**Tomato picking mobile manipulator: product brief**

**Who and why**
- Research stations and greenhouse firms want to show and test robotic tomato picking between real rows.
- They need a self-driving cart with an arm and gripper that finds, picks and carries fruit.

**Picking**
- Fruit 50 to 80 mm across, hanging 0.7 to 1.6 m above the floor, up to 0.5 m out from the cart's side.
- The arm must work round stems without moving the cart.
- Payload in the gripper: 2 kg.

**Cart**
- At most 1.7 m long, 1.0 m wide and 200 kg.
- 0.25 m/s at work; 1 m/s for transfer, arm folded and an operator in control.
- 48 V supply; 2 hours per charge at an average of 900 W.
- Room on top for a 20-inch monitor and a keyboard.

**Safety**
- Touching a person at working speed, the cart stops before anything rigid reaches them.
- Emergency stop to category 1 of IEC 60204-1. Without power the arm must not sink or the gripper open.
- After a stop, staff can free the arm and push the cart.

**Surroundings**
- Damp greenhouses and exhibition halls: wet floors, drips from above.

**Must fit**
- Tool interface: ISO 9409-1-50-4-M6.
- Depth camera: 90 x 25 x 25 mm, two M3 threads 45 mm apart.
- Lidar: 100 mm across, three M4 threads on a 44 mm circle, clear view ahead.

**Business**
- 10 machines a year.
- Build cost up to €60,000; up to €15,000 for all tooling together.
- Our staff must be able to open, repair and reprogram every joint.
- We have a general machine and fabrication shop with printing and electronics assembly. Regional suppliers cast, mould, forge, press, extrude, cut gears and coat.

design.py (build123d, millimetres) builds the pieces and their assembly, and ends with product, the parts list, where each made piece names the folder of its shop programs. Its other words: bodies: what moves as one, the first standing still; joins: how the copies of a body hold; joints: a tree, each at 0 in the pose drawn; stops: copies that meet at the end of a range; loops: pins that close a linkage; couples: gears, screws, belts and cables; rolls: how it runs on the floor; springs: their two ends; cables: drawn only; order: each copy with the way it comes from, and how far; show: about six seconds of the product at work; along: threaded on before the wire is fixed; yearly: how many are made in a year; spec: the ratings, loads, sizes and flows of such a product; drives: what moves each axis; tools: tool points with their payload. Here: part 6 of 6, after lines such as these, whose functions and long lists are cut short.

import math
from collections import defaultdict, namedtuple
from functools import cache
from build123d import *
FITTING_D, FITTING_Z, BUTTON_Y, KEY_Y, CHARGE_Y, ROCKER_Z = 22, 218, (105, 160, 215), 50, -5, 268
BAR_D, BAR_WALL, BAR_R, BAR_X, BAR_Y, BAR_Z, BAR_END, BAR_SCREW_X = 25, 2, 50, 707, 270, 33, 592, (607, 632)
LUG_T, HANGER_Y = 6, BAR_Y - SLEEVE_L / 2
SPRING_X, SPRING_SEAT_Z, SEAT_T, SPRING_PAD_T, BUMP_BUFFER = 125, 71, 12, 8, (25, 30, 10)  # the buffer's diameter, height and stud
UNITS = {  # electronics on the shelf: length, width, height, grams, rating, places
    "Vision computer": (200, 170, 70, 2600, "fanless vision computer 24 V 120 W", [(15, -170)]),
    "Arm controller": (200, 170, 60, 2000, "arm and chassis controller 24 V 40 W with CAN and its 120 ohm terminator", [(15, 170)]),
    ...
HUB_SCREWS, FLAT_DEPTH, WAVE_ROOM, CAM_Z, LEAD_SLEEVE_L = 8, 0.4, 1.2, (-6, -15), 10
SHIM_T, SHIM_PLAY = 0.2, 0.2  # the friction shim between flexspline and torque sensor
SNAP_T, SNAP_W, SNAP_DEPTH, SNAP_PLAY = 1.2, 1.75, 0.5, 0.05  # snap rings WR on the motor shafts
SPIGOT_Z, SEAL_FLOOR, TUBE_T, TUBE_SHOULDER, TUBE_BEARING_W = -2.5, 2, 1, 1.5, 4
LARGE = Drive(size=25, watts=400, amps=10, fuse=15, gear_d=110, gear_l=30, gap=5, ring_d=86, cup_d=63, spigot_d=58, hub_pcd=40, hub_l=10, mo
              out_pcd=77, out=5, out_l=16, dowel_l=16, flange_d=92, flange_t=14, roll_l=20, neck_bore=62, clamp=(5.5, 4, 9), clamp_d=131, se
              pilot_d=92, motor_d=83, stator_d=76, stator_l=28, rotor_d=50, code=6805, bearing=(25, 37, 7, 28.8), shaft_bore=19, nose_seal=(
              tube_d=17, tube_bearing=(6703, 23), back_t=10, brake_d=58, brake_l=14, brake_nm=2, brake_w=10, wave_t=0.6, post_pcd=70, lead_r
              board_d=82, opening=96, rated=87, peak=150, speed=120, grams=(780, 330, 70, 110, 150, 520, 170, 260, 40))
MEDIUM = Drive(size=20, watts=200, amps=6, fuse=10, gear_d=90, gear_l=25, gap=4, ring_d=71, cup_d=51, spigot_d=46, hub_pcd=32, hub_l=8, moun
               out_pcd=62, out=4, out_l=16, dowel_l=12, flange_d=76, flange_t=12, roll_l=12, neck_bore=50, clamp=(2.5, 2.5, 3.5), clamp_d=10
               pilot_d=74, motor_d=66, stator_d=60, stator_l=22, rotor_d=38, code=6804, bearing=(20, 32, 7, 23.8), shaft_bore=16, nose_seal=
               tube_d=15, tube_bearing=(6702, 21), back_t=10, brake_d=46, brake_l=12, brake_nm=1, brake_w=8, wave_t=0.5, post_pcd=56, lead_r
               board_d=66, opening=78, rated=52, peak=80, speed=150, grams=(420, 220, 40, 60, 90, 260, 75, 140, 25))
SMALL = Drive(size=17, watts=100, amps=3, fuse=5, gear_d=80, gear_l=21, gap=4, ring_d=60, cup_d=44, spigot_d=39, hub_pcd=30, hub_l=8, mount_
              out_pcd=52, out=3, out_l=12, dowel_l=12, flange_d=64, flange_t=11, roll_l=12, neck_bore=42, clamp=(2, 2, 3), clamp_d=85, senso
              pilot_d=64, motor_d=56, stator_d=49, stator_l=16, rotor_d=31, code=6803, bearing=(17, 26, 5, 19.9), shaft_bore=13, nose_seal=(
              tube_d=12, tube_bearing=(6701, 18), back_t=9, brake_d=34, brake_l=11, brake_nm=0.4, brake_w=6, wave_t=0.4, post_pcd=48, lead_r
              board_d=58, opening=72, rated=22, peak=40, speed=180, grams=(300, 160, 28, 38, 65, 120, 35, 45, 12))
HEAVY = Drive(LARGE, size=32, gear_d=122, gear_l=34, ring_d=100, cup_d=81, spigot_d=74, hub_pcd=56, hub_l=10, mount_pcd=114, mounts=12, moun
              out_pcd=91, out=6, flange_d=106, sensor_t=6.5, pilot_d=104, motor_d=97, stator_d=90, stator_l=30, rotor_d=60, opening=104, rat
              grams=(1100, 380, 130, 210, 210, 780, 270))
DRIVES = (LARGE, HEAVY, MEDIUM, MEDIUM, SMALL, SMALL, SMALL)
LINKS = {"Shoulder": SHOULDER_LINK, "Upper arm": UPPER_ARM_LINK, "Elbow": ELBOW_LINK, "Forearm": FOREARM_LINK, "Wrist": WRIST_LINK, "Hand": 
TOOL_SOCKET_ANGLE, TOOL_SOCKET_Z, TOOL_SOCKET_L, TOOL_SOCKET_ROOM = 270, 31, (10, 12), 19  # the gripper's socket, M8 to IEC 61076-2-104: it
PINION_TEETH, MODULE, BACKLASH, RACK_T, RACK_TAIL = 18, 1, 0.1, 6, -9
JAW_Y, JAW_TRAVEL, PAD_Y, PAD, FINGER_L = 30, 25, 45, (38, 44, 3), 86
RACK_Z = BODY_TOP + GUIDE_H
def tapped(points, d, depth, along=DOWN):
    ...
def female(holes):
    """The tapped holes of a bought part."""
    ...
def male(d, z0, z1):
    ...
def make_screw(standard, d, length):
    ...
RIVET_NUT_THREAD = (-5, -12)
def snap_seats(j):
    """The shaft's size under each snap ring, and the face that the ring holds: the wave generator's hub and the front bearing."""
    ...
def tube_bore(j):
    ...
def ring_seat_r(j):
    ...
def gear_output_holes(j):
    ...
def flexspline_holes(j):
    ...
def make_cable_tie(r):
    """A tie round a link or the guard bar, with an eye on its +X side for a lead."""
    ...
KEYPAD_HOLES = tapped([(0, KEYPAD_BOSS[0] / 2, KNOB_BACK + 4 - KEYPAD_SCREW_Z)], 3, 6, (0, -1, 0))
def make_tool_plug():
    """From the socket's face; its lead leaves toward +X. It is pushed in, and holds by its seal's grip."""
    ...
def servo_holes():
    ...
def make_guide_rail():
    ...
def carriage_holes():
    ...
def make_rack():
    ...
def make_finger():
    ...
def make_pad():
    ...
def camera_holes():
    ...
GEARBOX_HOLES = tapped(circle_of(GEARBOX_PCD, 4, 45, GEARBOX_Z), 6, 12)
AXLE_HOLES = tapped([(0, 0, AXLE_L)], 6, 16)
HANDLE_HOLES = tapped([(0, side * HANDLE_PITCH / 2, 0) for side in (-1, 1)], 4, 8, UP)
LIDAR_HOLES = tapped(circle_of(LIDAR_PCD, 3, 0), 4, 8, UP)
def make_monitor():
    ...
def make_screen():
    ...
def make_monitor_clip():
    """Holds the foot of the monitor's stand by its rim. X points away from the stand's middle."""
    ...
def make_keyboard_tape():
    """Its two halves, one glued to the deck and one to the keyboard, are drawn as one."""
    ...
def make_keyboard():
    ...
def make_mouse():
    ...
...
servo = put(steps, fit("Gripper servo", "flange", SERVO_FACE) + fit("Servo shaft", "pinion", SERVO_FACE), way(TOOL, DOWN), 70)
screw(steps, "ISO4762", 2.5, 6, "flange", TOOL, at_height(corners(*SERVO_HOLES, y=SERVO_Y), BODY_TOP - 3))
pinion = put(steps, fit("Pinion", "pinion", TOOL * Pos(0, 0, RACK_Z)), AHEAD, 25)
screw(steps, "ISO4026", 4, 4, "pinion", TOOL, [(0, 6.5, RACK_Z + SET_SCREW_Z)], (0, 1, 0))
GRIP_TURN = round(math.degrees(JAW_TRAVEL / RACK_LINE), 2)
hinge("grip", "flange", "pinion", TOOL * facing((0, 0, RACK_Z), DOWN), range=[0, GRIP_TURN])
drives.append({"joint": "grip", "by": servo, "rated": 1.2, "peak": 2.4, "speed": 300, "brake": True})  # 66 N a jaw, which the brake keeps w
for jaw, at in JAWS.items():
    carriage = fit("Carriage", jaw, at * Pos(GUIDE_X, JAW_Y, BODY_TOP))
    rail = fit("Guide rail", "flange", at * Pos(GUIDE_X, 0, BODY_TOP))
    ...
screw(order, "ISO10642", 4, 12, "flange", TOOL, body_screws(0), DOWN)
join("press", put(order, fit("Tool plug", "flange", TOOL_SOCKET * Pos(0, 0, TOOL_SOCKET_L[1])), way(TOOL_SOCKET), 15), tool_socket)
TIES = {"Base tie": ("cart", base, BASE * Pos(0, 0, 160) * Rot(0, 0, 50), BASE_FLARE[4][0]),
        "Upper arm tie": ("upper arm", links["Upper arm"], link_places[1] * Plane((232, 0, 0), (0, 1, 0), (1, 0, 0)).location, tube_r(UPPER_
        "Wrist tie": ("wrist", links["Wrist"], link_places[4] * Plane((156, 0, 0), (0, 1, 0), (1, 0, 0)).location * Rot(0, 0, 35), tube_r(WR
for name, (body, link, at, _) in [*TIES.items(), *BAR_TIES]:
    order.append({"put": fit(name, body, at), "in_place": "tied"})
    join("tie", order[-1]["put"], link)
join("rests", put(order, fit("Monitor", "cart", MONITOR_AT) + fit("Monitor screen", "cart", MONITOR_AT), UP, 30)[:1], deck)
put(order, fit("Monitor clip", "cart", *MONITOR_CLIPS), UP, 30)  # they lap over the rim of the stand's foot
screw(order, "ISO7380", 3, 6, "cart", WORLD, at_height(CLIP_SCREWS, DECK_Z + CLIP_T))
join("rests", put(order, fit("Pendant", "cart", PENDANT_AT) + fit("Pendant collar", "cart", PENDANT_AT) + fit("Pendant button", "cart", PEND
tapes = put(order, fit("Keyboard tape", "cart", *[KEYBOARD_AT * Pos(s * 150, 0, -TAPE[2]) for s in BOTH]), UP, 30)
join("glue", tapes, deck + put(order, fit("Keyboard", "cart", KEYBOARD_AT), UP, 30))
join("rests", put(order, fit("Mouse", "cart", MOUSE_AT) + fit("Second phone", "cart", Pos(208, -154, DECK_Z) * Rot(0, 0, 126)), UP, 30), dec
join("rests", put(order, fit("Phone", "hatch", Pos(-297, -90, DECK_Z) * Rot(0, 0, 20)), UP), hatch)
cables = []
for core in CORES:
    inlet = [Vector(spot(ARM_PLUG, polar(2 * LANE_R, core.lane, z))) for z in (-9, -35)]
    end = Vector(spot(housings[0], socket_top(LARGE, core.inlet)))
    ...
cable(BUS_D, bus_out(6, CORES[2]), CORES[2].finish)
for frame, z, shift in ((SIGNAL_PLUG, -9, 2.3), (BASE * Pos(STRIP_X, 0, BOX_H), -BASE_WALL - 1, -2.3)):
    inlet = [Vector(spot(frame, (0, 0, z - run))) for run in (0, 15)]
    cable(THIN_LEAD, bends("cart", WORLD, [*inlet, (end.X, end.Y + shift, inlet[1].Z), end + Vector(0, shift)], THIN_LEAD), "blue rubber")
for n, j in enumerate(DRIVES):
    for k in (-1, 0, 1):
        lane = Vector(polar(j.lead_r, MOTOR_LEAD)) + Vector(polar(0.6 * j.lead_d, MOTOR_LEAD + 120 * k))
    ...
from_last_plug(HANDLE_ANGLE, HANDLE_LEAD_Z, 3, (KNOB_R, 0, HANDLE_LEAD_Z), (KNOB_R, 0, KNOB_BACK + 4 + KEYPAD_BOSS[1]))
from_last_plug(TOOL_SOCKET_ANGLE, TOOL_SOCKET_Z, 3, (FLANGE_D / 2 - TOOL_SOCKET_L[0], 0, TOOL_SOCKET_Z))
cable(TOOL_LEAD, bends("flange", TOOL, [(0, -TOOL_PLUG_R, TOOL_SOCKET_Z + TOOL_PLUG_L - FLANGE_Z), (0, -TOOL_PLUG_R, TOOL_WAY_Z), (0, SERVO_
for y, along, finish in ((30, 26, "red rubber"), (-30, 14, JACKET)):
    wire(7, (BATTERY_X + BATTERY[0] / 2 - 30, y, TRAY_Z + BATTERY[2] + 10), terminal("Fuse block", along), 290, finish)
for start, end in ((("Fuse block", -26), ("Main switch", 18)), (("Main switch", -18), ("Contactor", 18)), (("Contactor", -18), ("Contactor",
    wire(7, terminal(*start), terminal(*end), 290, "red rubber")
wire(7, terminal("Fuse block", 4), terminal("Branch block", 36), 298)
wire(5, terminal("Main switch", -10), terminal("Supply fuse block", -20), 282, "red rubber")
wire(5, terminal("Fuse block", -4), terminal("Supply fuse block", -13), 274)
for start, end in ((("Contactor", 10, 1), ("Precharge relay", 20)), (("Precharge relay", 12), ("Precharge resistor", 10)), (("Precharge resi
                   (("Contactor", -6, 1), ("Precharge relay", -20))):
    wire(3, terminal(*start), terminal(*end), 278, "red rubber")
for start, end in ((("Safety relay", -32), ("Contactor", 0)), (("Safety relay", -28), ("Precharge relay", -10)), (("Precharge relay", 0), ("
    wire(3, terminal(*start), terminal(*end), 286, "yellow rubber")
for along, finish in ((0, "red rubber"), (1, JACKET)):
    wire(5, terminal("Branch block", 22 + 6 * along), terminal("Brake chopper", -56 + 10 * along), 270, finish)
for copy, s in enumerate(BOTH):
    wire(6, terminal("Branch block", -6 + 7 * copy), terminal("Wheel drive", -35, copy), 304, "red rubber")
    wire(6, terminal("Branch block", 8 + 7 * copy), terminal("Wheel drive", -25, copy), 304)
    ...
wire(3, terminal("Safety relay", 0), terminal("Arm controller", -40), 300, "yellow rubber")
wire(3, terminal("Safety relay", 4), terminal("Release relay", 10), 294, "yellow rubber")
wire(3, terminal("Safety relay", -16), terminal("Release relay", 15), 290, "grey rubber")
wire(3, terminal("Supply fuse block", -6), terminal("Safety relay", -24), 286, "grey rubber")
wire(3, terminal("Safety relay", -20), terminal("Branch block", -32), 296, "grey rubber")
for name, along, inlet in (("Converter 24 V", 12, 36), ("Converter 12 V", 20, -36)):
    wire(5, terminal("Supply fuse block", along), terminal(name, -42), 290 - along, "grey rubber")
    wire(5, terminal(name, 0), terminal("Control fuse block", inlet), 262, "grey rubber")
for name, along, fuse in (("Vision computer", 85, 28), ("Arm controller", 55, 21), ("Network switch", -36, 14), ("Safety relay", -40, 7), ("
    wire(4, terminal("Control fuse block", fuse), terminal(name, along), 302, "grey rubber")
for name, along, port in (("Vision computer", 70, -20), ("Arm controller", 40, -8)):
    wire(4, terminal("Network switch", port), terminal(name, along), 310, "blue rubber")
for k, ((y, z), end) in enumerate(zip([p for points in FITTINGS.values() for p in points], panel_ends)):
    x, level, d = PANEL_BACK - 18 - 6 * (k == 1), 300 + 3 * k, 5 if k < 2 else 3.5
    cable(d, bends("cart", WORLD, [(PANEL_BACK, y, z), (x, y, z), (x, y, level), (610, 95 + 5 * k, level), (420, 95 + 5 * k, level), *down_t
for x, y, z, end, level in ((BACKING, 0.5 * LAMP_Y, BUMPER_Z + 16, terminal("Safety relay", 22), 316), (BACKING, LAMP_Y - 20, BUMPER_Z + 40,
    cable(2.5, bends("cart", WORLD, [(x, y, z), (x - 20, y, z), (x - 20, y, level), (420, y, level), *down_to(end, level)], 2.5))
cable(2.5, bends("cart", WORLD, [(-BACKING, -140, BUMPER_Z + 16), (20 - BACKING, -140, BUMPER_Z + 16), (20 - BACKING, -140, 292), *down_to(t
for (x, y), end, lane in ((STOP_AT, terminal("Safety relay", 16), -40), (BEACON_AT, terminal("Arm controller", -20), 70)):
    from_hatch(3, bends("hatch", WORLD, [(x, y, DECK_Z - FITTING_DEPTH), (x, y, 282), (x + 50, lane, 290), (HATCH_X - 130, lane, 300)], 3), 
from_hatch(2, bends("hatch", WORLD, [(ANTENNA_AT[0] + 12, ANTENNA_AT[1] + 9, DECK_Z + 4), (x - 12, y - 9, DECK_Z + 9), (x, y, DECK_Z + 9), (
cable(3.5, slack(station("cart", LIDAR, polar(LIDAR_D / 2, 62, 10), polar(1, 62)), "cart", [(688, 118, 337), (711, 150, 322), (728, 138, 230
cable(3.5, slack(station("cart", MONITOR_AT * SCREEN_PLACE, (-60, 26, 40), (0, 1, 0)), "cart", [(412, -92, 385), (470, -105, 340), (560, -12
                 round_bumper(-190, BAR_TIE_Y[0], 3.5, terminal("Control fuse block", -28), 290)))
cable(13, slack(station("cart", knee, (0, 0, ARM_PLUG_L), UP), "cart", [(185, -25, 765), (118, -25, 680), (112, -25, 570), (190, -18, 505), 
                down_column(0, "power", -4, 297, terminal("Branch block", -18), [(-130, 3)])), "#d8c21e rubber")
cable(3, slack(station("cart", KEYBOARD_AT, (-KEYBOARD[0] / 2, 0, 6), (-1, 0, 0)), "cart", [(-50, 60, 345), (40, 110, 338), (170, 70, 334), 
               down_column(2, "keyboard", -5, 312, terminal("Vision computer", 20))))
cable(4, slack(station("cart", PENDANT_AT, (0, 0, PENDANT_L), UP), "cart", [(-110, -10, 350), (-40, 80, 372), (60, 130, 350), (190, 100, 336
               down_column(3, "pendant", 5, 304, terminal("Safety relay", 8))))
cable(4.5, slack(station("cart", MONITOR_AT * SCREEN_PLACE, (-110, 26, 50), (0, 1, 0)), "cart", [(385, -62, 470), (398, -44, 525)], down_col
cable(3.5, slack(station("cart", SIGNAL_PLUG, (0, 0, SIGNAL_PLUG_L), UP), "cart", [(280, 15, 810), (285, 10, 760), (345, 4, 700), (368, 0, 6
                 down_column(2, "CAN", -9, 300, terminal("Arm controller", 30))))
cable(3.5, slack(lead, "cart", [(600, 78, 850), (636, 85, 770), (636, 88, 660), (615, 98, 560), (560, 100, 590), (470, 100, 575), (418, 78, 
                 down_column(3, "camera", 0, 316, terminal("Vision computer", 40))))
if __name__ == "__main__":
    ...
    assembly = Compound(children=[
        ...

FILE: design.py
        *[at * make_guide_rail() for at in places["Guide rail"]],  # Guide rail
        *[at * make_screw("ISO4762", 3, 8) for at in places["Cap screw M3x8"]],  # Cap screw M3x8
        *[at * make_rack() for at in places["Rack"]],  # Rack
        *[at * make_finger() for at in places["Finger"]],  # Finger
        *[at * make_screw("ISO4762", 3, 25) for at in places["Cap screw M3x25"]],  # Cap screw M3x25
        *[at * make_pad() for at in places["Finger pad"]],  # Finger pad
        *[at * make_tool_plug() for at in places["Tool plug"]],  # Tool plug
        *[at * make_cable_tie(TIES["Base tie"][3]) for at in places["Base tie"]],  # Base tie
        *[at * make_cable_tie(TIES["Upper arm tie"][3]) for at in places["Upper arm tie"]],  # Upper arm tie
        *[at * make_cable_tie(TIES["Wrist tie"][3]) for at in places["Wrist tie"]],  # Wrist tie
        *[at * make_cable_tie(BAR_D / 2) for at in places["Bar tie"]],  # Bar tie
        *[at * make_monitor() for at in places["Monitor"]],  # Monitor
        *[at * make_screen() for at in places["Monitor screen"]],  # Monitor screen
        *[at * make_monitor_clip() for at in places["Monitor clip"]],  # Monitor clip
        *[at * make_pendant() for at in places["Pendant"]],  # Pendant
        *[at * make_pendant_collar() for at in places["Pendant collar"]],  # Pendant collar
        *[at * make_pendant_button() for at in places["Pendant button"]],  # Pendant button
        *[at * make_keyboard_tape() for at in places["Keyboard tape"]],  # Keyboard tape
        *[at * make_keyboard() for at in places["Keyboard"]],  # Keyboard
        *[at * make_mouse() for at in places["Mouse"]],  # Mouse
        *[at * make_phone(144, 68) for at in places["Second phone"]],  # Second phone
        *[at * make_phone(162, 76) for at in places["Phone"]],  # Phone
    ])

WHITE, BLACK = "white paint", "black paint"
pieces = {name: {"bought": kind} for name, kind in {**screw_kinds, **dowel_kinds}.items()}


def made(material, finish, *names):
    pieces.update({name: {"folder": name.lower().replace(" ", "_"), "material": material, "finish": finish} for name in names})


def bought(name, what, finish, material, grams, **more):
    pieces[name] = {"bought": what, "finish": finish, "material": material, "grams": grams, **more}


made("mild steel S235", BLACK, "Rail", "Cross tube", "Post", "Rear post", "Castor pad", "Spring pad", "Pivot lug", "Skirt bracket", "Pedestal seat", "Front hanger", "Rear hanger", "Bumper carrier", "Bumper web",
     "Gas spring lug", "Shelf keeper")
made("mild steel S235", WHITE, "Pedestal foot", "Column", "Column plug", "Front rim", "Rear rim", "Gutter", "Hatch rib")
made("foam", "black rubber", "Column collar")
made("steel DC01", WHITE, "Skirt right", "Skirt left", "Skirt gusset", "Deck", "Hatch", "Hatch lip")
made("steel DC01", "zinc steel", "Battery tray", "Battery strap", "Monitor clip")
made("mild steel S235", "zinc steel", "Guard bar", "Bar sleeve", "End washer")
made("steel C45", "blackened steel", "Pivot pin", "Wheel hub", "Pinion", "Rack")
made("phosphor bronze", "bronze", "Pivot bush")
made("spring steel", "blackened steel", "Suspension spring")
made("aluminium 6061-T6", "aluminium", "Swing arm right", "Swing arm left", "Wheel rim", "Shelf", "Tool flange")
made("aluminium 6061-T6", WHITE, "Top plate")
made("aluminium 6061-T6", BLACK, "Tool plate", "Gripper body")
made("aluminium 5052-H32", WHITE, "Service lid", "Top lid")
made("aluminium 5052-H32", BLACK, "Connector plate")
made("aluminium 5052-H32", "#d9581a paint", "Front panel")
made("acrylic", "#2f9e58 plastic", "Sign plate")
made("aluminium A356", WHITE, "Arm base", *(f"{name} link" for name in LINKS))
made("PA12", WHITE, "Wrist handle", *(f"{name} cover" for name in LINKS))
made("PA12", "white plastic", "Finger", "Flange anchor")
made("rubber NBR", "white rubber", "Finger pad")

for n, j in enumerate(DRIVES):
    made("aluminium 7075-T6", "aluminium", *(f"{name} {j.size}" for name in (["Output flange"] if n % 2 else ["Roll flange", "Half clamp"])))

for j in (HEAVY, LARGE, MEDIUM, SMALL):
    size, grams = j.size, iter(j.grams)
    gear = f"strain wave gear unit size {size}, {'standard' if j is HEAVY else 'high-torque'} series, 100:1, with crossed roller bearing and seal"
    motor = f"frameless brushless motor {j.stator_d} x {j.stator_l}, 48 V {j.watts} W"
    made("aluminium 6061-T6", "aluminium", f"Motor housing {size}", f"Bearing plate {size}")
    made("foam", "black rubber", f"Cover gasket {size}")
    made("alloy steel 42CrMo4", "steel", f"Motor shaft {size}")
    made("stainless steel 304", "stainless steel", f"Cable tube {size}")
    bought(f"Gear case {size}", gear, "steel", "steel", next(grams))
    bought(f"Gear output {size}", gear, "steel", "steel", next(grams), threads=female(gear_output_holes(j)))
    bought(f"Flexspline {size}", gear, "steel", "steel", next(grams), threads=female(flexspline_holes(j)))
    bought(f"Wave generator {size}", gear, "steel", "steel", next(grams))
    bought(f"Friction shim {size}", f"diamond-coated friction shim for a flexspline's hub, size {size}, {SHIM_T} thick", "nickel", "steel", round(size ** 2 / 400, 1))
    bought(f"Torque sensor {size}", f"gauged torque sensor disc {j.peak} N m, safe to twice that, with amplifier, 3.3 V", "aluminium", "aluminium", next(grams))
    bought(f"Stator {size}", motor, "copper", "steel", next(grams))
    bought(f"Rotor {size}", motor, "blackened steel", "steel", next(grams))
for j in (LARGE, MEDIUM, SMALL):
    size, grams, brake = j.size, iter(j.grams[-2:]), f"spring-applied brake 48 V {j.brake_w} W, {j.brake_nm} N m"
    made("aluminium 7075-T6", "aluminium", f"Encoder hub {size}")
    made("stainless steel 304", "stainless steel", f"Bearing retainer {size}")
    made("PA12", "white plastic", f"Board anchor {size}")
    made("FR4", "green plastic", f"Drive board {size}")
    for d, _ in snap_seats(j):
        bought(f"Snap ring {d}", f"snap ring WR {d}, {SNAP_T} thick", "blackened steel", "spring steel", round(d / 20, 1), flexible=True)
    bought(f"Brake {size}", brake, "blackened steel", "steel", next(grams))
    bought(f"Brake disc {size}", brake, "steel", "steel", next(grams))
    bought(f"Motor encoder ring {size}", f"magnetic encoder ring, bore {2 * ring_seat_r(j):g}", "dark grey plastic", "steel", size - 4)
    bought(f"Output encoder ring {size}", f"absolute magnetic encoder ring, bore {j.tube_d}", "dark grey plastic", "steel", size // 4)
    bought(f"Cable bush {size}", f"nylon cable bush for a bore of {tube_bore(j)}", "black plastic", "PA6", 1)
    bought(f"Wave washer {size}", f"wave washer for a bearing of {j.outside}, {j.wave_t} thick", "blackened steel", "spring steel", 0.5, flexible=True)
    bought(f"Lead sleeve {j.lead_hole}", f"silicone sleeve {j.lead_hole} x {LEAD_SLEEVE_L}", "white rubber", "silicone", 0.1)
    for name, (shaft, outside, width) in (("Nose seal", j.nose_seal), ("Hub seal", j.hub_seal)):
        bought(f"{name} {size}", f"lip seal {shaft} x {outside} x {width}, NBR", "black rubber", "rubber NBR", 2)
    for race in ("inner", "outer"):
        bought(f"Tube bearing {race} ring {size}", f"thin ball bearing {j.tube_bearing[0]}, {j.tube_d} x {j.tube_bearing[1]} x {TUBE_BEARING_W}", "steel", "steel", 2)
    bought(f"Spacer M3x{j.post_l}", f"hexagon spacer M3 x {j.post_l}, male and female", "brass", "brass", 3, threads=male(3, 0, -8) + female(tapped([(0, 0, j.post_l)], 3, 7)))
    pieces.update({f"Bearing {race} ring {size}": {"bought": f"BEARING {j.code}"} for race in ("inner", "outer")})
for n, (_, d, width) in enumerate(BANDS):
    bought(f"Band A{n + 1}", f"rubber sealing band with a face lip, {d:g} x {width:g}", "black rubber", "rubber NBR", round(d * width / 180) + 1)
for name, tie in TIES.items():
    bought(name, "cable tie 3.6 with an eye", "white plastic", "PA6", 2, flexible=True)
bought("Bar tie", "cable tie 3.6 with an eye, black", "black plastic", "PA6", 1, flexible=True)
bought("Core tie", "cable tie 2.5", "black plastic", "PA6", 0.2, flexible=True)
for name, half, grams in (("Joint socket", "socket", 4), ("Joint plug", "plug", 4)):
    bought(name, f"keyed cable {half} with crimped contacts, 2 x 30 A and 4 x 5 A, 250 V", "#d8c21e plastic", "PA6", grams)
for name, unit in UNITS.items():
    bought(name, unit[4], "dark grey paint", "aluminium", unit[3])
for name, what, finish in (("Isolator", "rotary switch 22 mm, 48 V 10 A", "black plastic"), ("Charging socket", "charging socket 22 mm, 58 V 10 A", "stainless steel"), ("Key switch", "key switch 22 mm, 24 V 3 A", "stainless steel"),
                           ("Push button", "push button 22 mm, 24 V 3 A", "black plastic"), ("Stop button", "emergency stop button 22 mm, two channels, 24 V 3 A", "#a3201a plastic"), ("Beacon", "LED beacon 24 V 2 W", "white plastic")):
    bought(name, what, finish, "PA6", 90 if name == "Beacon" else 40, threads=male(FITTING_D, 0, -12))
bought("Panel nut", "panel nut M22 x 1", "zinc steel", "steel", 6, threads=female(tapped([(0, 0, 4)], FITTING_D, 4)))
bought("Socket cap", "dust cap 28", "dark grey rubber", "rubber EPDM", 10)
bought("Read head", "magnetic encoder read head 3.3 V, 19 bit", "black plastic", "PA6", 0.3)
for name, what, finish, material, grams in (("Bus terminal", "solder-in screw terminal M3, 50 A", "nickel", "brass", 2), ("Minus terminal", "solder-in screw terminal M4, 50 A", "nickel", "brass", 2),
                                            ("Control socket", "keyed socket Hirose DF11, 6 ways of 2 A, 250 V, with its plug: two ways each for the rail and its return", "black plastic", "PA6", 0.6),
                                            ("Motor terminal", "screw terminal block, 3 ways, 17 A", "green plastic", "PA6", 2), ("Brake socket", "keyed socket Molex PicoBlade, 2 ways, 1 A 125 V, with its plug", "white plastic", "PA6", 0.2),
                                            ("Sensor socket", "keyed socket JST SH, 3 ways, with its plug", "white plastic", "PA6", 0.1)):
    bought(name, what, finish, material, grams)
bought("Base ring", "flat trim ring 135 x 4", "#c0281e rubber", "silicone", 3)
bought("Arm plug", "circular power connector M20, 60 V 30 A, mated", "black plastic", "PA6", 70, threads=male(20, 0, -9))
bought("Signal plug", "circular bus connector M12, mated", "nickel", "brass", 25, threads=male(12, 0, -9))
bought("Status light", "LED light bar 100 x 10, 24 to 60 V 0.5 W", "#1d2a66 plastic", "PC", 4)
bought("Tool socket", "sealed panel socket M8, 4 ways, 60 V 4 A, thread M12 x 1", "nickel", "brass", 10, threads=male(12, 0, -TOOL_SOCKET_L[0]))
bought("Tool plug", "sealed angled push-in plug M8, field-wired, 4 ways, 60 V 4 A", "black plastic", "PA6", 8)
for name, finish, material, grams, threads in (("Keypad", "black plastic", "ABS", 20, female(KEYPAD_HOLES)), ("Keypad bezel", "aluminium", "aluminium", 3, [])):
    bought(name, "round keypad 46 mm with bezel, five keys, CAN with a 120 ohm terminator, 24 to 60 V", finish, material, grams, threads=threads)
for name, finish, grams, threads in (("Gripper servo", "black plastic", 190, female(servo_holes())), ("Servo shaft", "steel", 5, [])):
    bought(name, "geared servo 48 V 15 W, 1.2 N m rated, 2.4 N m peak, with spring-applied brake, encoder and CAN", finish, "steel", grams, threads=threads)
for name, grams, threads in (("Guide rail", 38, []), ("Carriage", 26, female(carriage_holes()))):
    bought(name, "miniature linear guide MGN9H, 100 long", "stainless steel", "steel", grams, threads=threads)
for name, finish, grams, threads in (("Camera", "aluminium", 68, female(camera_holes())), ("Camera glass", "black plastic", 4, [])):
    bought(name, "stereo depth camera 90 x 25 x 25, USB 5 V 3 W", finish, "aluminium", grams, threads=threads)
for name, finish, grams, threads in (("Gearmotor", "black paint", 4200, female(GEARBOX_HOLES)), ("Gearmotor axle", "steel", 300, female(AXLE_HOLES))):
    bought(name, "servo gearmotor 48 V 400 W with brake and encoder, planetary gearbox 20:1", finish, "steel", grams, threads=threads)
for name, finish, material, grams in (("Castor plate", "zinc steel", "steel", 380), ("Castor fork", "zinc steel", "steel", 380), ("Castor wheel", "dark grey rubber", "TPU", 400)):
    bought(name, "swivel castor 125 mm, 150 kg", finish, material, grams)

for name, finish, grams, threads in (("Lidar base", "aluminium", 400, female(LIDAR_HOLES)), ("Lidar window", "black plastic", 450, []), ("Lidar cap", "#6f6c70 paint", 150, [])):
    bought(name, "16-line lidar 12 V 11 W", finish, "aluminium", grams, threads=threads)
for name, finish, grams in (("Pendant", "black plastic", 220), ("Pendant collar", "#d8c21e plastic", 10), ("Pendant button", "#c0281e plastic", 10)):
    bought(name, "hand-held enabling switch with stop button, 24 V", finish, "PA6", grams)
for name, finish, grams in (("Monitor", "black plastic", 2000), ("Monitor screen", "#8d928f plastic", 400)):
    bought(name, "monitor 20 inch 12 V 20 W", finish, "ABS", grams)
for name, grams in (("Hinge deck leaf", 18), ("Hinge hatch leaf", 13)):
    bought(name, "butt hinge 44 mm", "black paint", "steel", grams)
for name, finish, material, grams in (("Antenna", "black plastic", "ABS", 9), ("Antenna magnet", "nickel", "steel", 15)):
    bought(name, "antenna 2.4 GHz with a magnet in its foot", finish, material, grams)
bought("Tyre", "polyurethane tyre 200 x 50, bore 170", "dark grey rubber", "TPU", 520)
for name, finish, grams, threads in (("Gas spring tube", "black paint", 90, []), ("Gas spring rod", "chrome", 55, []), ("Ball stud", "zinc steel", 8, male(6, 0, -LUG_T))):
    bought(name, "gas spring 6/15, 80 N, stroke 150, 385 long, with ball ends M6", finish, "steel", grams, threads=threads)
bought("Bump buffer", "rubber buffer 25 x 30 with a stud M6 x 10", "black rubber", "rubber NR", 26, threads=male(6, 0, -BUMP_BUFFER[2]))
bought("Rivet nut M6", "blind rivet nut M6 with a small sunk head", "zinc steel", "steel", 4, set=True, threads=female(tapped([(0, 0, RIVET_NUT_THREAD[0])], 6, RIVET_NUT_THREAD[0] - RIVET_NUT_THREAD[1])))
bought("Pin shim", "shim washer DIN 988, 12 x 18 x 1", "steel", "steel", 1)
bought("Battery pad", "self-adhesive foam strip 28 x 4", "black rubber", "foam", 5)
bought("Safety edge", "hollow rubber safety edge 60 x 32, switching, 40 overtravel, 24 V", "black rubber", "rubber EPDM", 900)
bought("Lamp", "LED marker lamp 24 V 1 W", "white plastic", "PC", 14)
bought("Battery", "lithium iron phosphate battery 48 V 40 Ah with protection board and thermistor", "dark grey paint", "steel", 19000)
bought("Hatch handle", "bow handle 112, M4", "chrome", "steel", 80, threads=female(HANDLE_HOLES))
bought("Hatch buffer", "rubber buffer 20 x 15", "black rubber", "rubber NR", 5)
bought("Seam strip", "self-adhesive closed-cell foam strip 6 x 5.5", "black rubber", "foam", 4)
bought("Deck grommet", "blind grommet 26", "black rubber", "rubber EPDM", 4)
bought("Column grommet", "membrane grommet 20", "black rubber", "rubber EPDM", 2)  # the membrane that closes round its cables isn't drawn
bought("Outlet grommet", "grommet 32", "black rubber", "rubber EPDM", 4)
bought("Shelf grommet", "slit strain relief grommet 26 for a cable of 6", "black rubber", "rubber EPDM", 5)
bought("Strain relief bar", "split strain relief bar with rubber inserts for one cable of 13 and five of 3 to 4.5", "black plastic", "PA6", 60)
bought("Tool grommet", "cable sleeve 8 for a wall of 12 and a cable of 4", "black rubber", "rubber EPDM", 1)
bought("Antenna grommet", "grommet 8", "black rubber", "rubber EPDM", 1)
bought("Keyboard", "USB keyboard", "#23242c plastic", "ABS", 450)
bought("Keyboard tape", "self-adhesive hook-and-loop tape 20 wide, 100 long, 3 thick when closed", "black plastic", "PA6", 4)
bought("Mouse", "wireless mouse", "#23242c plastic", "ABS", 80)
bought("Phone", "smartphone", "black plastic", "glass", 190, prop=True)
bought("Second phone", "smartphone, small", "#2c1a20 plastic", "glass", 160, prop=True)
pieces.update({"Lock nut M8": {"bought": "ISO7040 M8"}, "Clinch nut M3": {"bought": "CLINCH M3"}, "Washer M10": {"bought": "ISO7089 M10"}, "E-clip": {"bought": "DIN6799 9"}})

product = {
    "name": "Tomato picking mobile manipulator",
    "yearly": 10,
    "pieces": pieces,
    "bodies": dict(bodies),
    "joins": joins,
    "joints": joints,
    "stops": stops,
    "loops": loops,
    "couples": couples,
    "springs": springs,
    "drives": drives,
    "rolls": {"along": [1, 0, 0], "wheels": wheels},
    "tools": [{"on": "Gripper body-1", "at": spot(TOOL, (0, 0, RACK_Z + RACK_T + FINGER_L - PAD[1] / 2)), "payload_kg": 2}],  # 3 kg at the flange, less the 1 kg of gripper and camera
    "cables": cables,
    "order": order,
    "show": [
        {"move": {"A1": 25, "A2": -35, "A3": 15, "A4": 5, "A5": -50, "A6": -30}, "seconds": 1.4},  # turn the camera on the plants
        {"move": {"A1": 45, "A2": -5, "A3": 0, "A4": -30, "A5": -110, "A6": -115}, "seconds": 1.3},  # reach for a fruit
        {"move": {"grip": GRIP_TURN * 0.55}, "seconds": 0.5},  # take hold
        {"move": {"A7": 90}, "seconds": 0.6},  # twist it off
        {"move": {"A1": 135, "A2": -25, "A3": -6, "A4": -5, "A5": -124, "A6": -35, "A7": 0}, "seconds": 1.6},  # carry it over the rear deck
        {"move": {"grip": 0}, "seconds": 0.4},
        {"move": {"roll": 300}, "seconds": 1.4},  # drive on along the row, with the whole arm over the deck
        {"move": {"A1": 0, "A2": 0, "A3": 0, "A4": 0, "A5": 0, "A6": 0}, "seconds": 1.4},
    ],
    "spec": {"grams": 150000, "volts": 48, "watts": 900, "run_hours": 2},
}
